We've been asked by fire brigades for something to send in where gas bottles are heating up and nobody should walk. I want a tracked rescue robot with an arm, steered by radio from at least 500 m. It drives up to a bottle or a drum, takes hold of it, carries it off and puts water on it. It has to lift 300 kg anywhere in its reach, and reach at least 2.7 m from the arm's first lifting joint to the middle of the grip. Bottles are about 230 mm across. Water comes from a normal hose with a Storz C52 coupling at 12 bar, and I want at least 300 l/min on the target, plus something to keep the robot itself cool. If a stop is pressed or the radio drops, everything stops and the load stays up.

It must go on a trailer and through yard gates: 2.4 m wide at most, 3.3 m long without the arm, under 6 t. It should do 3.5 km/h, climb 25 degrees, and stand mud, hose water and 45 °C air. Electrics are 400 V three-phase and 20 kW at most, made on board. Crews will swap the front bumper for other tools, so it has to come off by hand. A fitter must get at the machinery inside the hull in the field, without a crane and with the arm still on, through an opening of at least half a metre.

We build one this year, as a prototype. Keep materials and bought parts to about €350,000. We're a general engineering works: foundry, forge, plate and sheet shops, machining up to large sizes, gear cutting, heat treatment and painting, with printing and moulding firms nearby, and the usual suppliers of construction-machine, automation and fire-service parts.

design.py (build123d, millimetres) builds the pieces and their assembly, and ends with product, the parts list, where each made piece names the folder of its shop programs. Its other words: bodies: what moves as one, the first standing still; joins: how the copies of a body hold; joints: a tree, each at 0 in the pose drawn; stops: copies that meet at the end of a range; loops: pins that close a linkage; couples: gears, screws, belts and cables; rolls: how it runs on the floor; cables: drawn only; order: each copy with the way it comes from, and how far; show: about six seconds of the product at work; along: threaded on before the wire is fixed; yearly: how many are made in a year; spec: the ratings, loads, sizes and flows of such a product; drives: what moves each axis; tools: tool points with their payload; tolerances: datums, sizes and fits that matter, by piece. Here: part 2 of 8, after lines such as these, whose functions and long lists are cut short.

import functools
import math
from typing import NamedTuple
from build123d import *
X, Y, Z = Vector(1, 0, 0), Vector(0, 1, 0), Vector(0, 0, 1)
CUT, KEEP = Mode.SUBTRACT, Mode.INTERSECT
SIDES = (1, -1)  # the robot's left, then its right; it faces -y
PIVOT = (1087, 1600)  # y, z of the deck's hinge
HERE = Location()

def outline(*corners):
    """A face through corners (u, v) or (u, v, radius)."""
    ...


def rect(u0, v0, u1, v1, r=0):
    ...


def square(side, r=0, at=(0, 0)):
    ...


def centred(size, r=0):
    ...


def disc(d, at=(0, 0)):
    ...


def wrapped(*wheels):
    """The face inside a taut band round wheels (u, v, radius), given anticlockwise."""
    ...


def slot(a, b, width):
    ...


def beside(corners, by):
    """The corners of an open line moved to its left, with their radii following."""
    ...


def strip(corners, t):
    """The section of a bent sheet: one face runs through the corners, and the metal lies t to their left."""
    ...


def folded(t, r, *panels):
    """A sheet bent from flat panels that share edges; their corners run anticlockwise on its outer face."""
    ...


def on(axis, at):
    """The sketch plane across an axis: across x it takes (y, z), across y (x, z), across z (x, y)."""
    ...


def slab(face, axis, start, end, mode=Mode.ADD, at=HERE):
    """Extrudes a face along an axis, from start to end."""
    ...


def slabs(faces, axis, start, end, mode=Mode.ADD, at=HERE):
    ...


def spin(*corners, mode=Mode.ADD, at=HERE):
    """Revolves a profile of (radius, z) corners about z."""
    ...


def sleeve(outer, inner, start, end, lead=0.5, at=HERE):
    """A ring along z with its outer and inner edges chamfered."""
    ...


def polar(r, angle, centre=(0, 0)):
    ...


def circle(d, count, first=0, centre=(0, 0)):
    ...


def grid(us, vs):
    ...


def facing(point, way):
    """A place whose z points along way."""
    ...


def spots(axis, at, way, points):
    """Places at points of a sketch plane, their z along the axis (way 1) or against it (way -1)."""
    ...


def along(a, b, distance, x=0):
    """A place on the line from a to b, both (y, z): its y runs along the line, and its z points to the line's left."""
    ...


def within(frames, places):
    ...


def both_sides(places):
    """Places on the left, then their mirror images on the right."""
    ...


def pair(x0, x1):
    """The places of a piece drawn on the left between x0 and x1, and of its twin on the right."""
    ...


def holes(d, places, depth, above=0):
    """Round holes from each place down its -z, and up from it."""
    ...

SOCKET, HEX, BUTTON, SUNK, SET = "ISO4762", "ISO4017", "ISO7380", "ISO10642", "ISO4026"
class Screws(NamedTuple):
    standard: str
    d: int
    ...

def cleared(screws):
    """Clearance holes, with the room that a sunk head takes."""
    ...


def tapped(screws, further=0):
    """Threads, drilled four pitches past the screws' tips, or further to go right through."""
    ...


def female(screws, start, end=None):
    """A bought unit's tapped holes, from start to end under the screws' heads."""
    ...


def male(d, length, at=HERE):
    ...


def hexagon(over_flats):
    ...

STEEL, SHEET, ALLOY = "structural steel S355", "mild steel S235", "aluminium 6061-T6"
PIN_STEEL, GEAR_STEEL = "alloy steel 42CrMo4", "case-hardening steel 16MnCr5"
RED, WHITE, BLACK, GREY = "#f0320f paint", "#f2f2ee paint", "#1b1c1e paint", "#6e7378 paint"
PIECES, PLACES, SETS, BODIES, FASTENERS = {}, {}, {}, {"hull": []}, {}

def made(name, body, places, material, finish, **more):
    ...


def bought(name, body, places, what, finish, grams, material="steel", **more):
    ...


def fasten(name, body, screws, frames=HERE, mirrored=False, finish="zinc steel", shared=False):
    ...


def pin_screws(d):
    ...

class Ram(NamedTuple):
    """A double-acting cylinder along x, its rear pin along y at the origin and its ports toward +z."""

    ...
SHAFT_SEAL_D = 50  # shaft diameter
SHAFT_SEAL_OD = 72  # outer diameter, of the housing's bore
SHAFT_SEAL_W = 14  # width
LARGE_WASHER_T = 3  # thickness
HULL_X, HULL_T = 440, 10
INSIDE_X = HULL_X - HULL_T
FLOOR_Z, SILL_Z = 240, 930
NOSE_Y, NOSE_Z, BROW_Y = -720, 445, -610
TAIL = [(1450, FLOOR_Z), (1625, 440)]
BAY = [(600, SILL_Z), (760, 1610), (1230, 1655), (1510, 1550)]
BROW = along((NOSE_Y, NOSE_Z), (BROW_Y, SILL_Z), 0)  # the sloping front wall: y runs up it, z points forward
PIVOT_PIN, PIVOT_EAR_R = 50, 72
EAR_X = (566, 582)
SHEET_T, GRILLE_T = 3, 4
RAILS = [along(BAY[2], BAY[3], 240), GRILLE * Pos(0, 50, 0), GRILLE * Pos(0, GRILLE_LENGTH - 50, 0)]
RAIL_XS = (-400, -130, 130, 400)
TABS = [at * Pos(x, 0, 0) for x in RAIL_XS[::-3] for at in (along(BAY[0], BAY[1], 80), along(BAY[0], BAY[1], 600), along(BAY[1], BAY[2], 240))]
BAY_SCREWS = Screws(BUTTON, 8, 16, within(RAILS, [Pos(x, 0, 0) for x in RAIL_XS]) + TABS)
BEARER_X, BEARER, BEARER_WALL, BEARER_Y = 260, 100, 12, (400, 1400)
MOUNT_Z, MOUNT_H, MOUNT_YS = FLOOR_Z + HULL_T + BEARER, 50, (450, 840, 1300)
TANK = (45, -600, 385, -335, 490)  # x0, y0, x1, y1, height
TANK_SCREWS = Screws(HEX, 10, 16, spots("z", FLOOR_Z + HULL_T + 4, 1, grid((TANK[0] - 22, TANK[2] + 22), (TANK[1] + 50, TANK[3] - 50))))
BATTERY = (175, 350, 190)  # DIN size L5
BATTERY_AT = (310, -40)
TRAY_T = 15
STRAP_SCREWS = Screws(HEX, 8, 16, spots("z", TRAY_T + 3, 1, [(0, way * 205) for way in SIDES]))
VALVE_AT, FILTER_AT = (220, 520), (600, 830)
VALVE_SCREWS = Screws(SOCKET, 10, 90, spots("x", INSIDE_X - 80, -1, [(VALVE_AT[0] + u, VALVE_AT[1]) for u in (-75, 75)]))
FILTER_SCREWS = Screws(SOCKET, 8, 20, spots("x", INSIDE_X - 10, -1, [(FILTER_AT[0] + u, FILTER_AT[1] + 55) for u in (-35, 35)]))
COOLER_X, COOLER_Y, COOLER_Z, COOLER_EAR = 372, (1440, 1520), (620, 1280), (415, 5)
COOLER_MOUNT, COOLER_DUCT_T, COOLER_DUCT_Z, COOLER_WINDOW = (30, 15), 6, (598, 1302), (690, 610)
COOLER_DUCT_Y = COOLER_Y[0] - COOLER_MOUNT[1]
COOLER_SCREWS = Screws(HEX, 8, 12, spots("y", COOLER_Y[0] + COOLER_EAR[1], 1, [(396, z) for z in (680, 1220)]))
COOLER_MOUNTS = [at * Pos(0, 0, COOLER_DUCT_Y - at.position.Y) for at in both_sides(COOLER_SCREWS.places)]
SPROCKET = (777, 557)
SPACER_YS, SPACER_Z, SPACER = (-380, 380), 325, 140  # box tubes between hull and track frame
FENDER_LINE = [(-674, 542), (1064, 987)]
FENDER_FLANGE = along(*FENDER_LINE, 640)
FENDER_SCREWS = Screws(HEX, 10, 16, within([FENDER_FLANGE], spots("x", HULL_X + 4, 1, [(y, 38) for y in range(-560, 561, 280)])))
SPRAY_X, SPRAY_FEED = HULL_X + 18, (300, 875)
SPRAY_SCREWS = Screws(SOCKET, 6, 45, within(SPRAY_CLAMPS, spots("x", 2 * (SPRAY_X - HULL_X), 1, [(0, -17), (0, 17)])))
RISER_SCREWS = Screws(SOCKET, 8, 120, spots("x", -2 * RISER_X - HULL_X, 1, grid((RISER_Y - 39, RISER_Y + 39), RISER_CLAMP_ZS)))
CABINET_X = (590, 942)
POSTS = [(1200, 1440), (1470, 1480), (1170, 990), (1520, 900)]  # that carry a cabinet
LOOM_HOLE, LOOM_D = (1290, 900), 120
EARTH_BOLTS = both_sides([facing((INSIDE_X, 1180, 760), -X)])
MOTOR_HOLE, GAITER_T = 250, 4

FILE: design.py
DRAINS = grid((-370, 0, 370), (-635, 250, 1380))  # three in each of the floor's three bays
ISOLATOR_AT, ISOLATOR_HOLE = facing((HULL_X, 1560, 560), X), 50
ISOLATOR_SCREWS = Screws(SOCKET, 5, 16, spots("z", 6, 1, grid((-27, 27), (-27, 27))))
FLANK_SCREWS = Screws(HEX, 8, 16, spots("x", HULL_X, 1, grid((-400, -200, 0), (885,))))
NOSE_SPRAYS = both_sides([facing((390, NOSE_Y, 330), -Y)])


def make_hull_side():
    with BuildPart() as side:
        slab(outline((BROW_Y, SILL_Z), (NOSE_Y, NOSE_Z), (NOSE_Y, FLOOR_Z, 30), *TAIL, *BAY[::-1]) + disc(2 * PIVOT_EAR_R, PIVOT), "x", INSIDE_X,
            HULL_X)
        slabs([disc(MOTOR_HOLE, SPROCKET), disc(LOOM_D, LOOM_HOLE), disc(PIVOT_PIN + 0.3, PIVOT), disc(70, SPRAY_FEED)], "x", INSIDE_X, HULL_X, CUT)
        holes(ISOLATOR_HOLE, [ISOLATOR_AT], HULL_T)  # on the right, the inlet valve's lead passes here
        for screws in (VALVE_SCREWS, FILTER_SCREWS, FENDER_SCREWS, SPRAY_SCREWS, RISER_SCREWS, ISOLATOR_SCREWS.on_frame(ISOLATOR_AT)):
            tapped(screws)
        cleared(FLANK_SCREWS)
        holes(8, EARTH_BOLTS[:1], HULL_T)
    return side.part


def make_hull_tub():
    with BuildPart() as tub:
        slab(strip([(BROW_Y, SILL_Z - 1), (NOSE_Y, NOSE_Z, 30), (NOSE_Y, FLOOR_Z, 30), (*TAIL[0], 30), TAIL[1]], HULL_T), "x", -INSIDE_X, INSIDE_X)
        for screws in (TANK_SCREWS, HOOD_SCREWS):
            tapped(screws._replace(places=both_sides(screws.places)))
        cleared(CARRIER_SCREWS._replace(places=both_sides(CARRIER_SCREWS.places)))
        holes(40, both_sides([BROW * Pos(300, 420, 0)]), HULL_T + 1, 1)  # for the leads of the lamp and the cameras
        holes(40, spots("z", FLOOR_Z, -1, DRAINS), HULL_T)
        holes(22, NOSE_SPRAYS, HULL_T)
    return tub.part


def make_motor_gaiter():
    """Keeps the track's mud out of the gap round a travel motor, which it grips"""
    with BuildPart() as gaiter:
        slab(disc(MOTOR_HOLE + 40) - disc(208), "z", 0, GAITER_T)
    return gaiter.part


def make_tie_mount():
    """Holds the leads along the inside of a flank; z = 0 is under its screw's head"""
    with BuildPart() as mount:
        slab(rect(-18, -9, 18, 9, 3) - disc(FLANK_SCREWS.d), "z", -HULL_T - 7, -HULL_T)
        slabs([rect(way * 9, -9, way * 14, 9) for way in SIDES], "z", -HULL_T - 2, -HULL_T, CUT)
    return mount.part


SILL_Y, SILL_T, LEDGE_X = (-598, -310), 8, 530
CAMERA_FEET = [Pos(side * 485, -400, SILL_Z + SILL_T) for side in SIDES]
PAD_Y, SILL_RIB = -480, (60, 30)
DECK_PADS = [Pos(side * 310, PAD_Y, SILL_Z + SILL_T) for side in SIDES]
GUSSET_Y = -360
DECK_Z = (946, 1042)  # the deck's lower edge and its top


def make_sill():
    with BuildPart() as sill:
        half = [(HULL_X, SILL_Y[0]), (HULL_X, -520), (LEDGE_X, -470, 15), (LEDGE_X, SILL_Y[1], 15)]
        slab(outline(*half, *((-c[0], *c[1:]) for c in half[::-1])), "z", SILL_Z, SILL_Z + SILL_T)
        holes(8, CAMERA_FEET + DECK_PADS, SILL_T)
        holes(25, [Pos(side * 410, -340, SILL_Z + SILL_T) for side in SIDES], SILL_T)
        slabs([disc(60, at) for at in NECKS], "z", SILL_Z, SILL_Z + SILL_T, CUT)  # for the tanks' necks
    return sill.part


def make_sill_rib():
    """Takes the weight of deck and arm from the pads to the hull's sides"""
    with BuildPart() as rib:
        slab(rect(PAD_Y - SILL_RIB[0] / 2, SILL_Z - SILL_RIB[1], PAD_Y + SILL_RIB[0] / 2, SILL_Z), "x", -INSIDE_X, INSIDE_X)
    return rib.part


def make_sill_gusset():
    with BuildPart() as gusset:
        slab(outline((HULL_X, SILL_Z), (HULL_X, SILL_Z - 70), (HULL_X + 10, SILL_Z - 70), (LEDGE_X - 15, SILL_Z - 10), (LEDGE_X - 15, SILL_Z)), "y",
            -SILL_T / 2, SILL_T / 2)
    return gusset.part


def make_deck_pad():
    with BuildPart() as pad:
        spin((0, -7), (4, -7), (4, 0), (40, 0), (38, DECK_Z[0] - SILL_Z - SILL_T), (0, DECK_Z[0] - SILL_Z - SILL_T))
    return pad.part


LEDGE_Y = (340, 790)


def make_ledge():
    with BuildPart() as ledge:
        slab(outline((HULL_X, LEDGE_Y[0]), (HULL_X + 50, LEDGE_Y[0], 10), (HULL_X + 130, LEDGE_Y[1], 10), (HULL_X, LEDGE_Y[1])), "z", SILL_Z - SILL_T,
            SILL_Z)
    return ledge.part


def make_rail():
    """A cross bar under the engine hood or the grille; z = 0 is the outer face of that sheet."""
    with BuildPart() as rail:
        slab(rect(-INSIDE_X, -25, INSIDE_X, 25), "z", -GRILLE_T - 10, -GRILLE_T)
        holes(8, [Pos(x, 0, 0) for x in RAIL_XS], 20)
    return rail.part


def make_tab():
    with BuildPart() as tab:
        slab(square(2 * (INSIDE_X - RAIL_XS[-1])) - disc(BAY_SCREWS.d), "z", -GRILLE_T - 10, -GRILLE_T)
    return tab.part


def make_bearer():
    with BuildPart() as bearer:
        slab(square(BEARER, 24) - square(BEARER - 2 * BEARER_WALL, 12), "y", *BEARER_Y)
        holes(12, [Pos(0, y, BEARER / 2) for y in MOUNT_YS], BEARER_WALL + 2)
    return bearer.part


RIB_YS, RIB_T, RIB_Z = (-312, 310), 12, (FLOOR_Z + HULL_T, 395)
BAY_STRUT = [(820, 920), (1245, 1620)]  # it ends beyond the ear post


def make_floor_rib():
    """Carries the track frames' moment across the hull. The tanks' outlets and the fuel hoses pass through it."""
    with BuildPart() as rib:
        slab(rect(-INSIDE_X, RIB_Z[0], INSIDE_X, RIB_Z[1]), "y", 0, RIB_T)
        slabs([disc(60, (x, TANK_PORT.position.Z)) for x in (-185, *((at * TANK_PORT).position.X for at in TANKS))], "y", 0, RIB_T, CUT)
    return rib.part


def make_bay_strut():
    """Stiffens a hull side between the ram's foot and the deck's hinge."""
    with BuildPart() as strut:
        slab(square(80, 16) - square(64, 8), "y", 0, round(math.dist(*BAY_STRUT)))
    return strut.part


def make_pivot_ear():
    with BuildPart() as ear:
        slab(wrapped((*PIVOT, 62), (PIVOT[0] + 140, PIVOT[1] - 20, 62)), "x", *EAR_X)
        holes(PIVOT_PIN + 0.3, spots("x", EAR_X[1], 1, [PIVOT]), 16)
        tapped(pin_screws(PIVOT_PIN).on_frame(PIVOT_PINS[0]), 5)
    return ear.part


PIVOT_PINS = both_sides(spots("x", EAR_X[1], 1, [PIVOT]))


def make_ear_post():
    with BuildPart() as post:
        slab(square(80, 16) - square(64, 8), "x", HULL_X, EAR_X[0])
    return post.part


DECK_RAM = Ram(80, 45, 90, 560, 95, 35, 70, 40, 39, 36, 64, 210)
RAM_Y, RAM_Z, RAM_X = 850, (985, 1550), 504
WALL_X = (446, 562)  # the deck's box walls
RAM_PINS = both_sides(spots("x", WALL_X[1], 1, [(RAM_Y, z) for z in RAM_Z]))


def ram_angle(length):
    """At the deck's hinge, between a ram's two pins."""
    a, b = (math.dist(PIVOT, (RAM_Y, z)) for z in RAM_Z)
    return math.degrees(math.acos((a * a + b * b - length**2) / (2 * a * b)))


DECK_TILT = math.floor(100 * (ram_angle(DECK_RAM.closed + DECK_RAM.stroke) - ram_angle(RAM_Z[1] - RAM_Z[0]))) / 100  # the rams' stroke ends it

# The prop that holds the raised deck while the pump bay is worked in. It lies along the right side, and swings up past centre
PROP_AT, PROP_REST, PROP_SWING = (-270, 800), (250, 760), 95
PROP_LENGTH, PROP_W, PROP_T, PROP_PIN, PROP_COLLAR = 540, 50, 20, 30, 26
PROP_X = (PROP_COLLAR + 0.5 - INSIDE_X, PROP_COLLAR + 0.5 + PROP_T - INSIDE_X)
PROP_PIN_LENGTH = PROP_COLLAR + PROP_T + 1
PROP_PINS = spots("x", -INSIDE_X, 1, [PROP_AT, PROP_REST])
PROP_SCREW = Screws(HEX, 12, 25, [Pos(0, 0, PROP_PIN_LENGTH + LARGE_WASHER_T)])


def make_deck_prop():
    with BuildPart() as prop:
        slab(slot(PROP_AT, polar(PROP_LENGTH, 0, PROP_AT), PROP_W) - disc(PROP_PIN + 0.5, PROP_AT), "x", *PROP_X)
    return prop.part


def make_prop_pin():
    with BuildPart() as pin:
        r = PROP_PIN / 2
        spin((0, 0), (35, 0), (35, PROP_COLLAR), (r, PROP_COLLAR), (r, PROP_PIN_LENGTH - 0.5), (r - 0.5, PROP_PIN_LENGTH), (0, PROP_PIN_LENGTH))
        tapped(PROP_SCREW)
    return pin.part


def make_ram_clevis():
    gap, foot, top = DECK_RAM.width / 2 + 1, RAM_Z[0] - 70, RAM_Z[0] + 36
    with BuildPart() as clevis:
        slab(outline((HULL_X, foot), (WALL_X[1], foot), (WALL_X[1], top), (RAM_X + gap, top), (RAM_X + gap, foot + 28, 6),
            (RAM_X - gap, foot + 28, 6), (RAM_X - gap, top), (HULL_X, top)), "y", RAM_Y - 50, RAM_Y + 50)
        holes(DECK_RAM.pin + 0.1, RAM_PINS[:1], 130)
        tapped(pin_screws(DECK_RAM.pin).on_frame(RAM_PINS[0]))
    return clevis.part


def make_cabinet_post():
    with BuildPart() as post:
        sleeve(40, 0, 0, CABINET_X[0] - HULL_X, 1)
        holes(12, [Pos(0, 0, CABINET_X[0] - HULL_X)], 32)
    return post.part


made("Hull side", "hull", pair(INSIDE_X, HULL_X), STEEL, WHITE)
made("Hull tub", "hull", HERE, STEEL, WHITE)
made("Sill", "hull", HERE, STEEL, WHITE)
made("Ledge", "hull", [HERE, Pos(0, 0, 2 * SILL_Z - SILL_T) * Rot(0, 180, 0)], STEEL, WHITE)
made("Rail", "hull", RAILS, SHEET, WHITE)
made("Tab", "hull", TABS, SHEET, WHITE)
made("Bearer", "hull", [Pos(side * BEARER_X, 0, MOUNT_Z - BEARER / 2) for side in SIDES], STEEL, WHITE)
made("Floor rib", "hull", [Pos(0, y, 0) for y in RIB_YS], STEEL, WHITE)
made("Bay strut", "hull", [along(*BAY_STRUT, 0, side * (INSIDE_X - 40)) for side in SIDES], STEEL, WHITE)
made("Ear post", "hull", [Pos(0, PIVOT[0] + 135, PIVOT[1] - 20) * at for at in pair(HULL_X, EAR_X[0])], STEEL, WHITE)
made("Pivot ear", "hull", pair(*EAR_X), STEEL, WHITE)
made("Ram clevis", "hull", [HERE, Pos(0, 2 * RAM_Y, 0) * Rot(0, 0, 180)], STEEL, WHITE)
made("Cabinet post", "hull", both_sides(spots("x", HULL_X, 1, POSTS)), STEEL, WHITE)
made("Prop pin", "hull", PROP_PINS, STEEL, WHITE)
made("Deck prop", "prop", HERE, STEEL, RED)
bought("Prop washer", "hull", within(PROP_PINS, [Pos(0, 0, PROP_PIN_LENGTH)]), "large washer ISO 7093 M12, 37 x 3", "zinc steel", 22)
fasten("Prop screw", "hull", PROP_SCREW, PROP_PINS, shared=True)
bought("Deck pad", "hull", DECK_PADS, "polyurethane buffer pad 80 x 8, M8 stud", "black rubber", 70, "TPU", threads=male(8, 7))
made("Sill rib", "hull", HERE, STEEL, WHITE)
made("Sill gusset", "hull", [Pos(0, GUSSET_Y, 0) * Rot(0, 0, turn) for turn in (0, 180)], STEEL, WHITE)
made("Motor gaiter", "hull", both_sides(spots("x", INSIDE_X, -1, [SPROCKET])), "rubber NBR", "black rubber")
fasten("Flank screw", "hull", FLANK_SCREWS, mirrored=True, finish=WHITE)
bought("Tie mount", "hull", PLACES["Flank screw"], "cable tie mount, tapped M8", "zinc steel", 25,
    threads=female(FLANK_SCREWS._replace(places=[HERE]), HULL_T, HULL_T + 7))

# ======================================================================================================================
# Undercarriage. Wheels are drawn along z about their middles.
# ======================================================================================================================
TRACK_X, TRACK_W, TRACK_LINKS = 735, 450, 54
CARCASS, TRACK_T, CORD = 42, 65, 21  # the band, the band with its lugs, and the depth of the steel cords
ROLLER_R, IDLER_R, SPROCKET_R, SPROCKET_TEETH = 105, 165, 225, 18
ROLLERS = [(-277 + 241 * k, TRACK_T + ROLLER_R) for k in range(5)]
FRONT_IDLER, REAR_IDLER = (-622, TRACK_T + IDLER_R), (959, TRACK_T + IDLER_R)
FRAME_GAP, GUARD_T, FRAME_T, YOKE_T = 320, 10, 20, 15
FRAME_X = (TRACK_X - FRAME_GAP / 2, TRACK_X + FRAME_GAP / 2)
YOKE_GAP = FRAME_GAP - 2 * YOKE_T - 2
AXLE_D, HUB_D, RIM_X = 50, 96, (55, 105)
AXLE_JOURNAL = AXLE_D - 0.06  # e7, to run in a pressed-in ISO 4379 bush
WHEEL_BUSH, BUSH_INSET, AXLE_COLLAR, AXLE_FILLET, SEAT_T = (65, 40), 56, 62, 1, 8
HUB_LENGTH, FRONT_HUB_LENGTH = FRAME_GAP - 2, YOKE_GAP - 2 * SEAT_T - 2
ROLLER_PLUG, IDLER_PLUG = (Screws(SET, 10, 12, [facing((r - 1, 0, 0), X)]) for r in (HUB_D / 2, HUB_D / 2 + 5))  # to fill the oil
AXLE_BOLTS = Screws(HEX, 20, 50, spots("x", FRAME_X[1] + GUARD_T, 1, ROLLERS + [REAR_IDLER])
    + spots("x", FRAME_X[0] - FRAME_T, -1, ROLLERS + [REAR_IDLER]))
YOKE_SCREWS = Screws(SUNK, 12, 50, [facing((way * (YOKE_GAP / 2 + YOKE_T), *FRONT_IDLER), X * way) for way in SIDES])
TRACKS = [Pos(side * TRACK_X, 0, 0) for side in SIDES]
WHEEL_AT = [facing((side * TRACK_X, *at), X) for side in SIDES for at in ROLLERS + [REAR_IDLER, FRONT_IDLER]]
WHEELS = [f"{side} {wheel}" for side in ("left", "right") for wheel in [f"roller {k + 1}" for k in range(5)] + ["rear idler", "front idler"]]
WHEEL_LENGTH = [FRONT_HUB_LENGTH if "front" in name else HUB_LENGTH for name in WHEELS]
TRAVEL_AT = [facing((side * FRAME_X[0], *SPROCKET), X * side) for side in SIDES]  # z = 0 is the frame's outer face
TRAVEL_SCREWS = Screws(SOCKET, 16, 40, spots("z", 20, 1, circle(350, 12, 15)))
SPROCKET_T, SPROCKET_Z = 40, FRAME_GAP / 2 - 20
SPROCKET_SCREWS = Screws(SOCKET, 16, 60, spots("z", SPROCKET_Z + SPROCKET_T, 1, circle(286, 9)))
TENSIONER_Z, TENSIONER_Y, FRAME_TOP_Z = 340, (-425, -20), 395
RECOIL, NOSE_ROOM = 40, 15  # the idler's travel against the spring, and what is then left between the track and the frame's nose
NOSE_SLOPE = 14  # of the guard's upper edge
TENSIONER_SCREWS = Screws(HEX, 12, 30, spots("y", TENSIONER_Y[0] - YOKE_T, -1, [(way * 28, TENSIONER_Z) for way in SIDES])
                          + spots("y", TENSIONER_Y[1] + FRAME_T, 1, [(way * 28, TENSIONER_Z) for way in SIDES]))
WEB_YS, WEB_Z = (TENSIONER_Y[1] + FRAME_T / 2, SPACER_YS[1]), 295
GUARD_SCREWS = Screws(SUNK, 10, 30, spots("x", FRAME_X[1] + GUARD_T, 1, grid(WEB_YS, (315, 345, 375))))
HATCHES = [[(-190, 425), (-60, 455), (-60, 330), (-190, 330)], [(270, 545), (405, 578), (430, 450), (270, 450)]]
HATCH_SCREWS = Screws(HEX, 8, 12, spots("x", FRAME_X[1] + GUARD_T + SHEET_T, 1, [(-170, 405), (-80, 350), (292, 528), (405, 472)]))


def track_line(depth):
    """The face inside the track, out to a depth from its running surface."""
    return wrapped((*FRONT_IDLER, IDLER_R + depth), (*REAR_IDLER, IDLER_R + depth), (*SPROCKET, SPROCKET_R + depth))


@functools.cache
def track_places(shift):
    """One place for each link on the cord line: u runs along the track, v inward. A sprocket hole lies at shift 0."""
    line = track_line(CORD).outer_wire()
    start = line.param_at_point(Vector(*polar(SPROCKET_R + CORD, 60, SPROCKET)))
    places = []
    for k in range(TRACK_LINKS):
        t = (start + (k + shift) / TRACK_LINKS) % 1
        places.append(Plane(line.position_at(t), x_dir=line.tangent_at(t), z_dir=Z).location)
    return places


def make_track():
    half, root, crown = TRACK_W / 2, CORD - CARCASS + 4, CORD - TRACK_T
    lug = outline((-27, root), (-20, crown), (20, crown), (27, root))
    horn = outline((-22, CORD - 4), (22, CORD - 4), (10, CORD + 38), (-10, CORD + 38))
    ground = rect(-1000, -10, 1300, 0)  # the blocks flatten on it
    # staggered tread blocks and guides
    rows = [(lug, 0.5, -half, -135), (lug, 0, -130, -65), (lug, 0.5, -60, 60), (lug, 0, 65, 130), (lug, 0.5, 135, half), (horn, 0.5, -50, -26),
        (horn, 0.5, 26, 50)]
    with BuildPart() as track:
        slab(track_line(CARCASS) - track_line(0), "x", -half, half)
        add([Solid.extrude(on("x", start) * (at * face - ground).face(), X * (end - start)) for face, shift, start, end in rows
            for at in track_places(shift)])
        slabs([at * rect(-24, root - 8, 24, CORD + 4) for at in track_places(0)], "x", -24, 24, CUT)
    return track.part


def wheel_bore(length):
    """Seats for a bush and a cassette seal at each end, with the oil room between them."""
    end, r, rim = length / 2, WHEEL_BUSH[0] / 2, SHAFT_SEAL_OD / 2
    floor = end - BUSH_INSET + WHEEL_BUSH[1]
    half = [(rim + 1, end), (rim, end - 1), (rim, floor), (r, floor), (r, end - BUSH_INSET), (AXLE_COLLAR / 2 + 1, end - BUSH_INSET)]
    return half + [(r, -z) for r, z in half[::-1]]


def make_roller():
    end, hub = HUB_LENGTH / 2, HUB_D / 2
    half = [(hub, RIM_X[0]), (ROLLER_R, RIM_X[0]), (ROLLER_R, RIM_X[1] - 4), (ROLLER_R - 4, RIM_X[1]), (hub + 12, RIM_X[1] + 10),
        (hub, RIM_X[1] + 22), (hub, end - 1), (hub - 1, end)]
    with BuildPart() as roller:
        spin(*((r, -z) for r, z in half[::-1]), *half, *wheel_bore(2 * end))
        holes(ROLLER_PLUG.d, ROLLER_PLUG.places, 22, 2)
    return roller.part


def make_idler_hub(length):
    half = [(HUB_D / 2 + 5, RIM_X[0]), (HUB_D / 2, RIM_X[0]), (HUB_D / 2, length / 2 - 1), (HUB_D / 2 - 1, length / 2)]
    with BuildPart() as hub:
        spin(*((r, -z) for r, z in half[::-1]), *half, *wheel_bore(length))
        holes(IDLER_PLUG.d, IDLER_PLUG.places, 27, 2)
    return hub.part


def make_idler_disc():
    with BuildPart() as wheel:
        slab(disc(2 * IDLER_R) - disc(HUB_D + 1), "z", RIM_X[0], RIM_X[0] + 25)
        slabs([disc(60, at) for at in circle(210, 6)], "z", RIM_X[0], RIM_X[1], CUT)
    return wheel.part

def collar_half(hub):
    """From an axle's middle to a face of its collar, which runs in oil against a bush and takes the wheel's side thrust."""
    return hub / 2 - BUSH_INSET - 0.2


def make_axle(length, hub, screw):
    with BuildPart() as axle:
        r, rim, face, end = AXLE_JOURNAL / 2, AXLE_COLLAR / 2, collar_half(hub), length / 2
        half = [(rim, face - 0.5), (rim - 0.5, face), (r, face, AXLE_FILLET), (r, end - 1.5), (r - 1.5, end), (0, end)]
        spin(*half, *((u, -v, *radius) for u, v, *radius in half[::-1]))
        holes(screw, [facing((0, 0, way * length / 2), Z * way) for way in SIDES], 32 + 1.2 * screw)
    return axle.part


def frame_nose():
    """The corners of a side plate's front end, from its upper edge to its lower one. The track clears it with the idler right back."""
    y, z, r = FRONT_IDLER[0] + RECOIL, FRONT_IDLER[1], IDLER_R - NOSE_ROOM
    return [(y - r, z + r * math.tan(math.radians(45 - NOSE_SLOPE / 2)), r), (y - r, z - 35, 60), (y - r + 35, 140, 25)]


def make_guard(side):
    with BuildPart() as guard:
        slab(outline(*frame_nose(), (1005, 140, 30), (1005, 290, 30), (940, 325, 40), (590, 325, 60), (490, 440, 100), (440, 630, 15)),
            "x", FRAME_X[1], FRAME_X[1] + GUARD_T)
        slabs([disc(50, (-125, 375)), disc(60, (345, 500))], "x", FRAME_X[1], FRAME_X[1] + GUARD_T, CUT)  # to the grease nipple and the hoses
        cleared(AXLE_BOLTS)
        tapped(HATCH_SCREWS)
        cleared(GUARD_SCREWS._replace(places=GUARD_SCREWS.places if side > 0 else spots("x", FRAME_X[1], -1,
            [tuple(at.position)[1:] for at in GUARD_SCREWS.places])))
    return guard.part


def make_hatch(k):
    with BuildPart() as hatch:
        slab(outline(*((*c, 8) for c in HATCHES[k])), "x", FRAME_X[1] + GUARD_T, FRAME_X[1] + GUARD_T + SHEET_T)
        cleared(HATCH_SCREWS)
    return hatch.part


def make_frame_plate():
    """The track frame's inner wall, which carries the travel motor"""
    with BuildPart() as plate:
        slab(outline(*frame_nose(), (1005, 140, 30), (1005, 290, 30), (940, 500), (600, 640), (440, 420, 100),
            (-470, FRAME_TOP_Z + 17, 200)) + disc(390, SPROCKET), "x", FRAME_X[0] - FRAME_T, FRAME_X[0])
        holes(232, TRAVEL_AT[:1], FRAME_T)
        cleared(AXLE_BOLTS)
        tapped(TRAVEL_SCREWS.on_frame(TRAVEL_AT[0]))
    return plate.part


def make_frame_spacer():
    with BuildPart() as spacer:
        slab(square(SPACER, 20) - square(SPACER - 20, 10), "x", HULL_X, FRAME_X[0] - FRAME_T)
    return spacer.part


def make_frame_top():
    with BuildPart() as top:
        slab(rect(-FRAME_GAP / 2, -400, FRAME_GAP / 2, 440), "z", FRAME_TOP_Z, FRAME_TOP_Z + GUARD_T)
        slab(rect(-70, -330, 70, 140, 20), "z", FRAME_TOP_Z, FRAME_TOP_Z + GUARD_T, CUT)  # over the tensioner
    return top.part


def make_frame_web():
    """Ties the guard to the frame plate; the front one takes the tensioner's thrust."""
    home = (TRACKS[0] * Pos(0, WEB_YS[0], 0)).inverse()
    with BuildPart() as web:
        slab(rect(-FRAME_GAP / 2, WEB_Z, FRAME_GAP / 2, FRAME_TOP_Z), "y", -FRAME_T / 2, FRAME_T / 2)
        cleared(TENSIONER_SCREWS.on_frame(home * TRACKS[0]))
        tapped(GUARD_SCREWS.on_frame(home))
    return web.part


YOKE_H = 90


def make_yoke_guide():
    with BuildPart() as guide:
        slab(square(YOKE_T), "y", -700, -540)
    return guide.part


def make_yoke():
    """Holds the front idler's axle, and slides between the guides when the tensioner pushes it"""
    arm, back, low = YOKE_GAP / 2, TENSIONER_Y[0] - YOKE_T, FRONT_IDLER[1] - YOKE_H / 2
    with BuildPart() as yoke:
        slab(strip([(-arm, -680), (-arm, back, 30), (arm, back, 30), (arm, -680)], YOKE_T), "z", low, 380)
        slab(outline((-690, low + YOKE_H), (-505, low + YOKE_H, 15), (-495, 380), (-690, 380)), "x", -200, 200, CUT)
        cleared(YOKE_SCREWS)
        cleared(TENSIONER_SCREWS)
    return yoke.part


def make_axle_seat():
    """Takes the track's pull from the front axle's end, so that its screw only keeps it in"""
    y, z = FRONT_IDLER
    with BuildPart() as plate:
        slab(rect(y - 38, z - 40, y + 52, z + 40, 6) - slot((y - 60, z), FRONT_IDLER, AXLE_D + 0.3), "x", YOKE_GAP / 2 - SEAT_T, YOKE_GAP / 2)
    return plate.part


def make_tensioner():
    front, rear = TENSIONER_Y
    coils = [(r, y) for k in range(8) for r, y in ((32, 205 + 22 * k), (44, 209 + 22 * k), (44, 219 + 22 * k), (32, 223 + 22 * k))]
    with BuildPart() as unit:
        spin((0, 0), (42, 0), (42, 22), (22, 22), (22, 90), (38, 90), (38, 190), (44, 190), (44, 202), (32, 202), *coils, (32, 381), (44, 381),
            (44, rear - front), (0, rear - front), at=facing((0, front, TENSIONER_Z), Y))
        tapped(TENSIONER_SCREWS._replace(length=28))
    return unit.part


def make_travel_motor():
    with BuildPart() as motor:
        spin((0, -200), (95, -200), (105, -190), (105, -60), (115.5, -50), (115.5, 0), (192, 0), (192, 20), (100, 20), (100, 100), (106, 100),
            (106, 120), (100, 120), (100, 200), (0, 200))
        slab(square(130, 15), "z", -235, -200)  # the port block
        cleared(TRAVEL_SCREWS)
    return motor.part


def make_travel_hub():
    with BuildPart() as hub:
        spin((100.1, 24), (124, 24), (128, SPROCKET_Z - 24), (158, SPROCKET_Z - 24), (158, SPROCKET_Z), (125, SPROCKET_Z), (125, 296), (119, 302),
            (112, 302), (112, 310), (0, 310), (0, 200.2),
             (100.1, 200.2), (100.1, 120.2), (106.2, 120.2), (106.2, 99.8), (100.1, 99.8))
        slabs([Pos(*at) * hexagon(15) for at in circle(190, 10) + circle(80, 2)], "z", 310, 316)  # the cover's bolts and oil plugs
        tapped(SPROCKET_SCREWS)
    return hub.part


def make_sprocket():
    tooth = outline((SPROCKET_R - 10, -18), (SPROCKET_R + 19, -10, 5), (SPROCKET_R + 19, 10, 5), (SPROCKET_R - 10, 18))
    with BuildPart() as sprocket:
        with BuildSketch(on("z", SPROCKET_Z)) as wheel:
            Circle(SPROCKET_R)
            add([Rot(0, 0, k * 360 / SPROCKET_TEETH) * tooth for k in range(SPROCKET_TEETH)])
            fillet([v for v in wheel.vertices() if abs(math.hypot(v.X, v.Y) - SPROCKET_R) < 0.01], 5)
            Circle(126, mode=CUT)
        extrude(amount=SPROCKET_T)
        cleared(SPROCKET_SCREWS)
    return sprocket.part


def wheel_ends(inset):
    return [at * facing((0, 0, way * (length / 2 - inset)), Z * way) for at, length in zip(WHEEL_AT, WHEEL_LENGTH) for way in SIDES]


def of_wheels(items, word):
    return [item for item, name in zip(items, WHEELS) if word in name]


SPROCKETS = ["left sprocket", "right sprocket"]
TRAVEL = "hydraulic travel motor, two-speed 51 cm3, with spring brake and planetary gearbox 18.5:1, 380 bar"
made("Frame spacer", "hull", [Pos(0, y, SPACER_Z) * at for at in pair(HULL_X, FRAME_X[0] - FRAME_T) for y in SPACER_YS], STEEL, BLACK)
made("Frame plate", "hull", pair(FRAME_X[0] - FRAME_T, FRAME_X[0]), STEEL, BLACK)
made("Frame top", "hull", TRACKS, STEEL, BLACK)
made("Frame web", "hull", [track * Pos(0, y, 0) * Rot(0, 0, turn) for track, turn in zip(TRACKS, (0, 180)) for y in WEB_YS], STEEL, BLACK)
made("Guard left", "hull", HERE, STEEL, BLACK)
made("Guard right", "hull", pair(FRAME_X[1], FRAME_X[1] + GUARD_T)[1], STEEL, BLACK)
fasten("Guard screw", "hull", GUARD_SCREWS, mirrored=True, finish=BLACK)
made("Yoke guide", "hull", within(TRACKS, [Pos(way * (FRAME_GAP - YOKE_T) / 2, 0, FRONT_IDLER[1] + up * (YOKE_H + YOKE_T + 1) / 2) for way in SIDES
    for up in SIDES]), SHEET, BLACK)
made("Front hatch", "hull", pair(FRAME_X[1] + GUARD_T, FRAME_X[1] + GUARD_T + SHEET_T), SHEET, BLACK)
made("Rear hatch", "hull", PLACES["Front hatch"], SHEET, BLACK)
fasten("Hatch screw", "hull", HATCH_SCREWS, mirrored=True, shared=True)
made("Roller", of_wheels(WHEELS, "roller"), of_wheels(WHEEL_AT, "roller"), "steel C45", BLACK)
made("Rear idler hub", of_wheels(WHEELS, "rear"), of_wheels(WHEEL_AT, "rear"), STEEL, BLACK)
made("Front idler hub", of_wheels(WHEELS, "front"), of_wheels(WHEEL_AT, "front"), STEEL, BLACK)
made("Idler disc", of_wheels(WHEELS, "idler"), within(of_wheels(WHEEL_AT, "idler"), [HERE, Rot(180, 0, 0)]), STEEL, BLACK)
bought("Wheel bush", WHEELS, wheel_ends(BUSH_INSET), "bronze bush ISO 4379 50 x 65 x 40, with oil grooves", "bronze", 480, "bronze")
CASSETTE = f"cassette shaft seal for mud and water, {SHAFT_SEAL_D} x {SHAFT_SEAL_OD} x {SHAFT_SEAL_W}: oil lip, two dust lips and labyrinth on its own sleeve, nbr"
bought("Wheel seal", WHEELS, [at * Rot(180, 0, 0) for at in wheel_ends(1.5)], CASSETTE, "black rubber", 100, "rubber")
made("Axle", "hull", [at for at, name in zip(WHEEL_AT, WHEELS) if "front" not in name], PIN_STEEL, "steel")
made("Front axle", "hull", of_wheels(WHEEL_AT, "front"), PIN_STEEL, "steel")
fasten("Oil plug", WHEELS, ROLLER_PLUG._replace(places=[at * (IDLER_PLUG if "idler" in name else ROLLER_PLUG).places[0]
    for at, name in zip(WHEEL_AT, WHEELS)]), finish="blackened steel")
fasten("Axle bolt", "hull", AXLE_BOLTS, mirrored=True, finish="brass")
made("Yoke", "hull", TRACKS, STEEL, BLACK)
made("Axle seat", "hull", within(TRACKS, pair(YOKE_GAP / 2 - SEAT_T, YOKE_GAP / 2)), STEEL, BLACK)
fasten("Yoke screw", "hull", YOKE_SCREWS, TRACKS)
bought("Tensioner", "hull", TRACKS, f"track adjuster: grease cylinder with recoil spring, 30 kN, {RECOIL} mm of recoil to its stop", BLACK,
    12000, threads=female(TENSIONER_SCREWS, FRAME_T, 35))
fasten("Tensioner screw", "hull", TENSIONER_SCREWS, TRACKS)
bought("Travel motor", "hull", TRAVEL_AT, TRAVEL, BLACK, 42000)
bought("Travel hub", SPROCKETS, TRAVEL_AT, TRAVEL, BLACK, 30000, threads=female(SPROCKET_SCREWS, SPROCKET_T, SPROCKET_T + 24))
fasten("Travel motor screw", "hull", TRAVEL_SCREWS, TRAVEL_AT)
made("Sprocket", SPROCKETS, TRAVEL_AT, "wear steel 450 HB", BLACK)
fasten("Sprocket screw", SPROCKETS, SPROCKET_SCREWS, TRAVEL_AT)
bought("Track", "hull", TRACKS, "rubber track belt 450 x 86 x 54 with steel cores and cords", "#232426 rubber", 205000, "rubber")

# ======================================================================================================================
# Power pack, tanks and batteries, all in the hull's frame
# ======================================================================================================================
CRANK_Z, FLYWHEEL_Y, GENERATOR_Y, PUMP_Y = 520, 740, 360, -80
FOOT_Z = MOUNT_Z + MOUNT_H
MOUNT_SCREWS = Screws(HEX, 12, 25, spots("z", FOOT_Z + 14, 1, grid((-BEARER_X, BEARER_X), MOUNT_YS)))
BELL_SCREWS = Screws(SOCKET, 10, 35, spots("y", FLYWHEEL_Y - 15, -1, circle(400, 8, 22.5, (0, CRANK_Z))))
PUMP_SCREWS = Screws(SOCKET, 12, 45, spots("y", GENERATOR_Y - 22, -1, circle(229, 4, 45, (0, CRANK_Z))))
FLOOR_TOP = FLOOR_Z + HULL_T
TAIL_PIPE, TAIL_PIPE_END = (-210, 1372), 1555  # x, z; y
TAIL_PIPE_HOLE = 110  # in the grille, with room for the engine to sway on its mounts


def feet(ys):
    slabs([rect(-BEARER_X - 35, y - 40, BEARER_X + 35, y + 40, 12) for y in ys], "z", FOOT_Z, FOOT_Z + 14)
    cleared(MOUNT_SCREWS)


def make_engine():
    crank = (0, CRANK_Z)
    with BuildPart() as engine:
        slab(disc(430, crank), "y", FLYWHEEL_Y, FLYWHEEL_Y + 70)  # the flywheel housing
        slab(outline((-120, 290, 20), (120, 290, 20), (180, 430), (180, 620), (130, 700), (130, 930), (-130, 930), (-130, 700), (-180, 620),
            (-180, 430)), "y", FLYWHEEL_Y + 70, 1330)
        slab(rect(-85, 925, 85, 1010, 30), "y", 830, 1310)  # the rocker cover
        slabs([disc(80, (-165, 870)), disc(70, (160, 860))], "y", 840, 1280)  # the manifolds
        slabs([disc(110, (225, 560))], "y", 880, 1110)  # the starter
        slabs([disc(130, (-185, 740))], "y", 1110, 1250)  # the alternator
        slabs([disc(170, crank), disc(110, (0, 860))], "y", 1330, 1355)  # the pulleys
        slabs([disc(190, (210, 1190)), disc(180, (-210, 1190))], "y", 840, 1270)  # air cleaner and silencer
        slabs([disc(60, (way * 175, 1080)) for way in SIDES], "z", 860, 1130)
        slab(disc(56, (TAIL_PIPE[0], 1230)), "z", 1200, 1400)
        slab(disc(56, TAIL_PIPE), "y", 1230, TAIL_PIPE_END)  # the tail pipe, which ends outside the grille
        slab(disc(52, TAIL_PIPE), "y", 1270, TAIL_PIPE_END, CUT)
        feet(MOUNT_YS[1:])
        holes(361.95, spots("y", FLYWHEEL_Y, -1, [crank]), 6)  # SAE 4 pilot
        tapped(BELL_SCREWS)
    return engine.part


def make_generator():
    crank = (0, CRANK_Z)
    with BuildPart() as generator:
        slab(disc(430, crank), "y", FLYWHEEL_Y - 15, FLYWHEEL_Y)
        slab(disc(361.8, crank), "y", FLYWHEEL_Y, FLYWHEEL_Y + 5)
        slab(disc(350, crank), "y", GENERATOR_Y, FLYWHEEL_Y - 15)
        slab(rect(-60, 600, 60, 790, 12), "y", 450, 660)  # the terminal box
        feet(MOUNT_YS[:1])
        holes(127, spots("y", GENERATOR_Y, -1, [crank]), 13)  # SAE C pilot
        cleared(BELL_SCREWS)
        tapped(PUMP_SCREWS)
    return generator.part


def make_pump_stack():
    crank = (0, CRANK_Z)
    with BuildPart() as pump:
        slab(square(200, 18, crank), "y", GENERATOR_Y - 22, GENERATOR_Y)
        slab(disc(126.9, crank), "y", GENERATOR_Y, GENERATOR_Y + 12)
        slab(disc(125, crank), "y", PUMP_Y, GENERATOR_Y - 22)
        for y in (20, 175):  # one swash-plate pump for each track
            slab(rect(-68, CRANK_Z - 95, 68, CRANK_Z + 105, 25), "y", y, y + 140)
        cleared(PUMP_SCREWS)
    return pump.part


def make_engine_mount():
    with BuildPart() as mount:
        spin((0, -37), (6, -37), (6, 0), (37.5, 0), (37.5, MOUNT_H), (6, MOUNT_H), (6, MOUNT_H - 15), (0, MOUNT_H - 15))
    return mount.part


def make_cooler():
    (ear, thick), middle = COOLER_EAR, (0, sum(COOLER_Z) / 2)
    with BuildPart() as cooler:
        slab(rect(-COOLER_X, COOLER_Z[0], COOLER_X, COOLER_Z[1], 10), "y", *COOLER_Y)
        slab(rect(-ear, COOLER_Z[0] + 30, ear, COOLER_Z[1] - 30, 10), "y", COOLER_Y[0], COOLER_Y[0] + thick)
        slabs([rect(20 - COOLER_X, z, COOLER_X - 20, z + 12) for z in range(COOLER_Z[0] + 50, COOLER_Z[1] - 50, 30)], "y", COOLER_Y[1] - 6, COOLER_Y[1], CUT)
        slab(disc(560, middle) - disc(540, middle), "y", COOLER_Y[0] - 50, COOLER_Y[0])  # the fan's ring, motor and blades
        slab(disc(190, middle), "y", COOLER_Y[0] - 55, COOLER_Y[0])
        slabs([Pos(*middle) * Rot(0, 0, a) * outline((85, -25), (260, -55), (260, 55), (85, 25)) for a in range(0, 360, 60)], "y", COOLER_Y[0] - 35,
            COOLER_Y[0] - 25)
        cleared(COOLER_SCREWS._replace(places=both_sides(COOLER_SCREWS.places)))
    return cooler.part


def make_cooler_duct():
    (low, high), front = COOLER_DUCT_Z, COOLER_DUCT_Y - COOLER_DUCT_T
    rear = lambda z: round(BAY[3][0] + (BAY[3][1] - z) * (TAIL[1][0] - BAY[3][0]) / (BAY[3][1] - TAIL[1][1])) - GRILLE_T - 2  # just short of the grille
    with BuildPart() as duct:
        slab(strip([(rear(high), high), (front, high, 2 * COOLER_DUCT_T), (front, low, 2 * COOLER_DUCT_T), (rear(low), low)], COOLER_DUCT_T), "x",
            -INSIDE_X, INSIDE_X)
        slab(Pos(0, sum(COOLER_Z) / 2) * centred(COOLER_WINDOW, 20), "y", front, COOLER_DUCT_Y, CUT)
        holes(COOLER_SCREWS.d, COOLER_MOUNTS, COOLER_DUCT_T)
    return duct.part


def make_cooler_seal():
    """Foam, which the cooler squeezes by a quarter; z = 0 is the duct's wall."""
    with BuildPart() as seal:
        slab(centred([size + 40 for size in COOLER_WINDOW], 40) - centred([size + 4 for size in COOLER_WINDOW], 22), "z", 0, 20)
    return seal.part


def make_cooler_mount():
    (d, high), r = COOLER_MOUNT, COOLER_SCREWS.d / 2
    with BuildPart() as mount:
        spin((0, -8), (r, -8), (r, 0), (d / 2, 0), (d / 2, high), (r, high), (r, high - 9), (0, high - 9))
    return mount.part


def make_tank_base():
    x0, y0, x1, y1, _ = TANK
    with BuildPart() as base:
        slab(rect(x0 - 40, y0 - 8, x1 + 40, y1 + 8, 10), "z", FLOOR_TOP, FLOOR_TOP + 4)
        cleared(TANK_SCREWS)
    return base.part


TANK_TOP, TANK_BOSS = FLOOR_TOP + 4 + TANK[4], 18
FILLER = Pos((TANK[0] + TANK[2]) / 2, TANK[3] - 70, TANK_TOP)
NECKS, CAP_Z = [(side * FILLER.position.X, FILLER.position.Y) for side in SIDES], DECK_Z[1] + 15  # the caps stand out of the lowered deck
TANK_PORT = facing(((TANK[0] + TANK[2]) / 2 - 90, TANK[3], FLOOR_TOP + 70), Y)


def make_tank_shell():
    x0, y0, x1, y1, _ = TANK
    with BuildPart() as shell:
        slab(strip([(y1, FLOOR_TOP + 4), (y1, TANK_TOP, 10), (y0, TANK_TOP)], 4), "x", x0 + 4, x1 - 4)
        holes(30, [FILLER, TANK_PORT], 4)
    return shell.part


def make_tank_wall():
    x0, y0, x1, _, _ = TANK
    with BuildPart() as wall:
        slab(rect(x0 + 4, FLOOR_TOP + 4, x1 - 4, TANK_TOP - 4), "y", y0, y0 + 4)
    return wall.part


def make_tank_boss():
    with BuildPart() as boss:
        sleeve(56, 0, 0, TANK_BOSS, 1)
        holes(36, [HERE], 0, TANK_BOSS)
    return boss.part


def make_tank_end():
    x0, y0, _, y1, _ = TANK
    with BuildPart() as end:
        slab(outline((y1, FLOOR_TOP + 4), (y1, TANK_TOP, 10), (y0, TANK_TOP), (y0, FLOOR_TOP + 4)), "x", x0, x0 + 4)
    return end.part


def make_tank_outlet():
    with BuildPart() as fitting:
        spin((12, -14), (18, -14), (18, 0), (25, 0), (25, 12), (16, 12), (16, 35), (12, 35))
    return fitting.part


def make_filler_cap():
    top = CAP_Z - TANK_TOP - TANK_BOSS
    with BuildPart() as neck:
        spin((15, -14), (18, -14), (18, 0), (25, 0), (25, 12), (22, 12), (22, top - 30), (35, top - 30), (35, top, 8), (0, top), (0, top - 8),
            (19, top - 8), (19, 10), (15, 4))
    return neck.part


def make_battery():
    w, l, h = BATTERY
    with BuildPart() as battery:
        slab(rect(-w / 2, -l / 2, w / 2, l / 2, 6), "z", 0, h)
        slabs([disc(18, (-60, way * 140)) for way in SIDES], "z", h, h + 18)
    return battery.part


def make_main_fuse():
    with BuildPart() as fuse:
        slab(rect(-18, -62, 18, 18, 6) - disc(18), "z", 1, 30)
    return fuse.part


def make_isolator():
    """In the batteries' negative lead, and worked from outside. The two posts under its handle take jump leads."""
    with BuildPart() as switch:
        slab(rect(-36, -85, 36, 36, 6), "z", 0, 6)
        sleeve(ISOLATOR_HOLE - 2, 0, -45, 1, 2)
        sleeve(44, 0, 5, 30, 2)
        slab(rect(-8, -35, 8, 35, 6), "z", 30, 48)
        slabs([disc(16, (way * 18, -62)) for way in SIDES], "z", 6, 34)
        slabs([disc(10, at) for at in circle(26, 3, 90)], "z", -60, -45)  # the terminals
        cleared(ISOLATOR_SCREWS)
    return switch.part


def make_battery_tray():
    w, l, _ = BATTERY
    with BuildPart() as tray:
        slab(rect(-w / 2 - 15, -l / 2 - 15, w / 2 + 15, l / 2 + 15, 10) + rect(-30, -232, 30, 232, 10)
            - rect(-w / 2 - 0.3, -l / 2 - 0.3, w / 2 + 0.3, l / 2 + 0.3, 3), "z", 0, TRAY_T)
        tapped(STRAP_SCREWS)
    return tray.part


def make_battery_strap():
    l, h = BATTERY[1] / 2 + 4, BATTERY[2]
    with BuildPart() as strap:
        slab(strip([(-l - 50, TRAY_T), (-l, TRAY_T, 7), (-l, h, 4), (l, h, 4), (l, TRAY_T, 7), (l + 50, TRAY_T)], 3), "x", -25, 25)
        cleared(STRAP_SCREWS)
    return strap.part


BATTERIES = [Pos(side * BATTERY_AT[0], BATTERY_AT[1], FLOOR_TOP) for side in SIDES]


def turned_round(y):
    """The places of a piece drawn on the left, and of its twin, which is turned about an upright axis through y."""
    return [HERE, Pos(0, 2 * y, 0) * Rot(0, 0, 180)]


SOLENOIDS = (-63, -21, 21, 63)  # along a valve block


def make_valve_block():
    y, z = VALVE_AT
    with BuildPart() as block:
        slab(rect(y - 95, z - 50, y + 95, z + 50, 5), "x", INSIDE_X - 80, INSIDE_X)
        slabs([disc(36, (INSIDE_X - 40, y + u)) for u in SOLENOIDS[:3]], "z", z - 110, z + 110)
        slab(disc(36, (INSIDE_X - 40, y + SOLENOIDS[3])), "z", z, z + 110)  # the dump valve's
        cleared(VALVE_SCREWS)
    return block.part


def make_oil_filter():
    y, z = FILTER_AT
    with BuildPart() as part:
        slab(rect(y - 50, z, y + 50, z + 72, 6), "x", INSIDE_X - 10, INSIDE_X)
        slab(rect(y - 50, z, y + 50, z + 40, 6), "x", INSIDE_X - 105, INSIDE_X - 10)
        sleeve(94, 0, z - 170, z + 5, 5, Pos(INSIDE_X - 56, y, 0))
        cleared(FILTER_SCREWS)
    return part.part


TANKS = pair(TANK[0], TANK[2])
bought("Engine mount", "hull", [Pos(x, y, MOUNT_Z) for x, y in grid((-BEARER_X, BEARER_X), MOUNT_YS)],
    "rubber buffer mount 75 x 50 M12, stud 37 mm and tapped hole", "black rubber", 430, "rubber NR",
       threads=male(12, 37) + female(Screws(HEX, 12, 11, [Pos(0, 0, MOUNT_H)]), 0))
bought("Engine", "hull", HERE, "turbodiesel engine, 4 cylinders, 3.3 l, 60 kW, governed at 1500 rpm, with starter, 24 V alternator, air cleaner and silencer",
    GREY, 300000, "cast iron", threads=female(BELL_SCREWS, 15))
bought("Generator", "hull", HERE, "generator 400 V three-phase 20 kVA, four poles, 50 Hz, IP55, SAE 4 flange, through shaft with SAE C pad", "#27508a paint", 125000,
    threads=female(PUMP_SCREWS, 22))
bought("Pump stack", "hull", HERE, "tandem piston pump 2 x 46 cm3, 380 bar, 24 V control, with charge and auxiliary gear pumps", BLACK, 62000,
    "cast iron")
fasten("Bell screw", "hull", BELL_SCREWS, shared=True)
fasten("Pump screw", "hull", PUMP_SCREWS)
fasten("Mount screw", "hull", MOUNT_SCREWS, shared=True)
made("Cooler duct", "hull", HERE, SHEET, WHITE)
made("Cooler seal", "hull", facing((0, COOLER_DUCT_Y, sum(COOLER_Z) / 2), Y), "foam", "black rubber")
bought("Cooler mount", "hull", COOLER_MOUNTS, "rubber buffer mount 30 x 15 M8, stud 8 mm and tapped hole", "black rubber", 30, "rubber NR",
    threads=male(8, 8) + female(Screws(HEX, 8, 9, [Pos(0, 0, COOLER_MOUNT[1])]), 0, 9))
# The coolant's 45 kW and the oil's 13 warm 1.7 m3/s of air by 30 K; core, intake and grille take about 330 Pa
bought("Cooler", "hull", HERE, "water and oil cooler 65 kW with fan 400 V 1.5 kW, IP55, 1.7 m3/s at 350 Pa", "aluminium", 46000, "aluminium")
fasten("Cooler screw", "hull", COOLER_SCREWS, mirrored=True, shared=True)
made("Tank base", "hull", TANKS, SHEET, BLACK)
made("Tank shell", "hull", TANKS, SHEET, BLACK)
made("Tank wall", "hull", TANKS, SHEET, BLACK)
made("Tank end", "hull", within(TANKS, [HERE, Pos(TANK[2] - TANK[0] - 4, 0, 0)]), SHEET, BLACK)
made("Tank boss", "hull", within(TANKS, [FILLER, TANK_PORT]), SHEET, BLACK)
bought("Filler cap", "hull", within(TANKS, [FILLER * Pos(0, 0, TANK_BOSS)]), "long filler neck with breather cap and return port, M36 x 1.5", "zinc steel",
    1200, threads=male(36, 14))
bought("Tank outlet", "hull", within(TANKS, [TANK_PORT * Pos(0, 0, TANK_BOSS)]), "hose fitting M36 x 1.5 for 25 mm hose", "zinc steel", 250,
    threads=male(36, 14))
fasten("Tank screw", "hull", TANK_SCREWS, TANKS)
bought("Battery", "hull", BATTERIES, "lead-acid battery 12 V 100 Ah, DIN L5", "black plastic", 25000, "PP")
bought("Main fuse", "hull", BATTERIES[0] * Pos(-60, 140, BATTERY[2]), "battery terminal clamp with fuses, 300 A and 50 A", "red plastic",
    350, "PA6-GF30")
bought("Isolator", "hull", ISOLATOR_AT, "battery isolator 24 V 300 A, IP67, lockable, with two jump-start posts", "red plastic", 600, "PA6-GF30")
fasten("Isolator screw", "hull", ISOLATOR_SCREWS, ISOLATOR_AT)
made("Battery tray", "hull", BATTERIES, SHEET, WHITE)
made("Battery strap", "hull", BATTERIES, SHEET, "zinc steel")
fasten("Strap screw", "hull", STRAP_SCREWS, BATTERIES)
bought("Valve block", "hull", turned_round(VALVE_AT[0]),
    "hydraulic valve block: three 4/3 valves and a normally open dump valve, solenoids 24 V 30 W, relief valve 180 bar", GREY, 11500)
fasten("Valve screw", "hull", VALVE_SCREWS, mirrored=True)

bought("Oil filter", "hull", turned_round(FILTER_AT[0]), "spin-on filter with head, 10 micron", "#27508a paint", 2200)
fasten("Filter screw", "hull", FILTER_SCREWS, mirrored=True, shared=True)

# ======================================================================================================================
# Bodywork: fenders, hood, engine hood and grille
# ======================================================================================================================
FENDER_X, FENDER_LIP = (464, 990), 55
FENDER = [(1155, 560), (*FENDER_LINE[1], 360), (*tuple(along(*FENDER_LINE, -70).position)[1:], 150), (-810, 410)]  # its upper face, from the rear
HOOD_X = 400
HOOD = [(-612, 937), (-752, 937), (-885, 717), (-872, 432)]
HOOD_SCREWS = Screws(BUTTON, 8, 12, [BROW * Pos(HOOD_X + 20, y, SHEET_T) for y in (40, 180, 320, 450)])
HOOD_EYE, HOOD_LAMP = Pos(0, -715, HOOD[0][1]), Pos(310, -700, HOOD[0][1])


def make_fender():
    with BuildPart() as fender:
        slab(strip(FENDER, SHEET_T), "x", FENDER_X[0], FENDER_X[1] - SHEET_T)
    return fender.part


def make_fender_lip():
    inner = beside(FENDER, FENDER_LIP)
    with BuildPart() as lip:
        slab(outline(*FENDER, (-730, 462, 200), *inner[1::-1]), "x", FENDER_X[1] - SHEET_T, FENDER_X[1])
    return lip.part


def make_fender_angle():
    """Lies on the fender's inner edge and is bolted to the hull; y runs along the fender."""
    with BuildPart() as angle:
        slab(strip([(HULL_X, 62), (HULL_X, 0, 8), (HULL_X + 55, 0)], 4), "y", -600, 600)
        cleared(FENDER_SCREWS.seen_from(FENDER_FLANGE))
    return angle.part


# Four brackets on each hull side carry a fender, and whoever steps on it, out to its lip
FENDER_TUBE, FENDER_REACH = (50, 30, 3), FENDER_X[1] - SHEET_T - 2 - HULL_X
FENDER_BRACKETS = [along(*FENDER_LINE, s, side * (HULL_X + FENDER_REACH / 2)) * Pos(0, 0, -SHEET_T - FENDER_TUBE[1] / 2) for side in SIDES
    for s in range(100, 1331, 410)]


def make_fender_bracket():
    wide, high, wall = FENDER_TUBE
    with BuildPart() as bracket:
        slab(centred((wide, high), 2 * wall) - centred((wide - 2 * wall, high - 2 * wall), wall), "x", -FENDER_REACH / 2, FENDER_REACH / 2)
    return bracket.part


def make_hood():
    with BuildPart() as hood:
        slab(strip([HOOD[0], (*HOOD[1], 7), (*HOOD[2], 7), HOOD[3]], SHEET_T), "x", SHEET_T - HOOD_X, HOOD_X - SHEET_T)
        holes(13, [HOOD_EYE, HOOD_LAMP], SHEET_T)
    return hood.part


def make_hood_side(side):
    x = HOOD_X - SHEET_T
    root, brim = ([tuple((BROW * Pos(u, y, 0)).position) for y in (14, 476)] for u in (x, HULL_X - 2))
    cheek = [*root, (x, HOOD[0][0] - 14, HOOD[0][1]), *((x, *c) for c in HOOD[1:]), (x, NOSE_Y - 22, HOOD[3][1])]
    with BuildPart() as part:
        add(folded(SHEET_T, 4, cheek[::-1], root + brim[::-1]))
        cleared(HOOD_SCREWS)
        if side < 0:
            mirror(about=Plane.YZ, mode=Mode.REPLACE)
    return part.part


def make_eye_bolt():
    with BuildPart() as eye:
        spin((0, -20), (6, -20), (6, 0), (15, 0), (13, 8), (0, 8))
        add(Solid.make_torus(21, 6, Plane((0, 0, 28), z_dir=X)))
    return eye.part


def make_lamp():
    with BuildPart() as lamp:
        spin((0, -20), (6, -20), (6, 0), (18, 0), (18, 8), (0, 8))
        slab(rect(-38, 6, 38, 58, 12), "y", -30, 30)
        holes(30, spots("y", -30, -1, [(-17, 32), (17, 32)]), 6)
    return lamp.part


def make_nut():
    with BuildPart() as nut:
        slab(hexagon(18) - disc(12), "z", 0, 10.8)
    return nut.part


GUTTER = (566, 962)  # the lip that leads the hood's water off to the sides, clear of the generator
LOUVRE_XS = (-260, 0, 260)


def make_engine_hood():
    line = [BAY[3], (*BAY[2], 12), (*BAY[1], 12), (*BAY[0], 8), GUTTER]
    with BuildPart() as hood:
        slab(strip(line, GRILLE_T), "x", 2 - INSIDE_X, INSIDE_X - 2)
        for k, last in ((1, 430), (2, 190)):  # the intake for cooler and engine, 0.25 m2
            slabs([slot((x - 95, y), (x + 95, y), 26) for x, y in grid(LOUVRE_XS, range(50, last + 1, 38))], "z", -GRILLE_T, 0, CUT,
                along(BAY[k], BAY[k + 1], 0))
        cleared(BAY_SCREWS)
    return hood.part
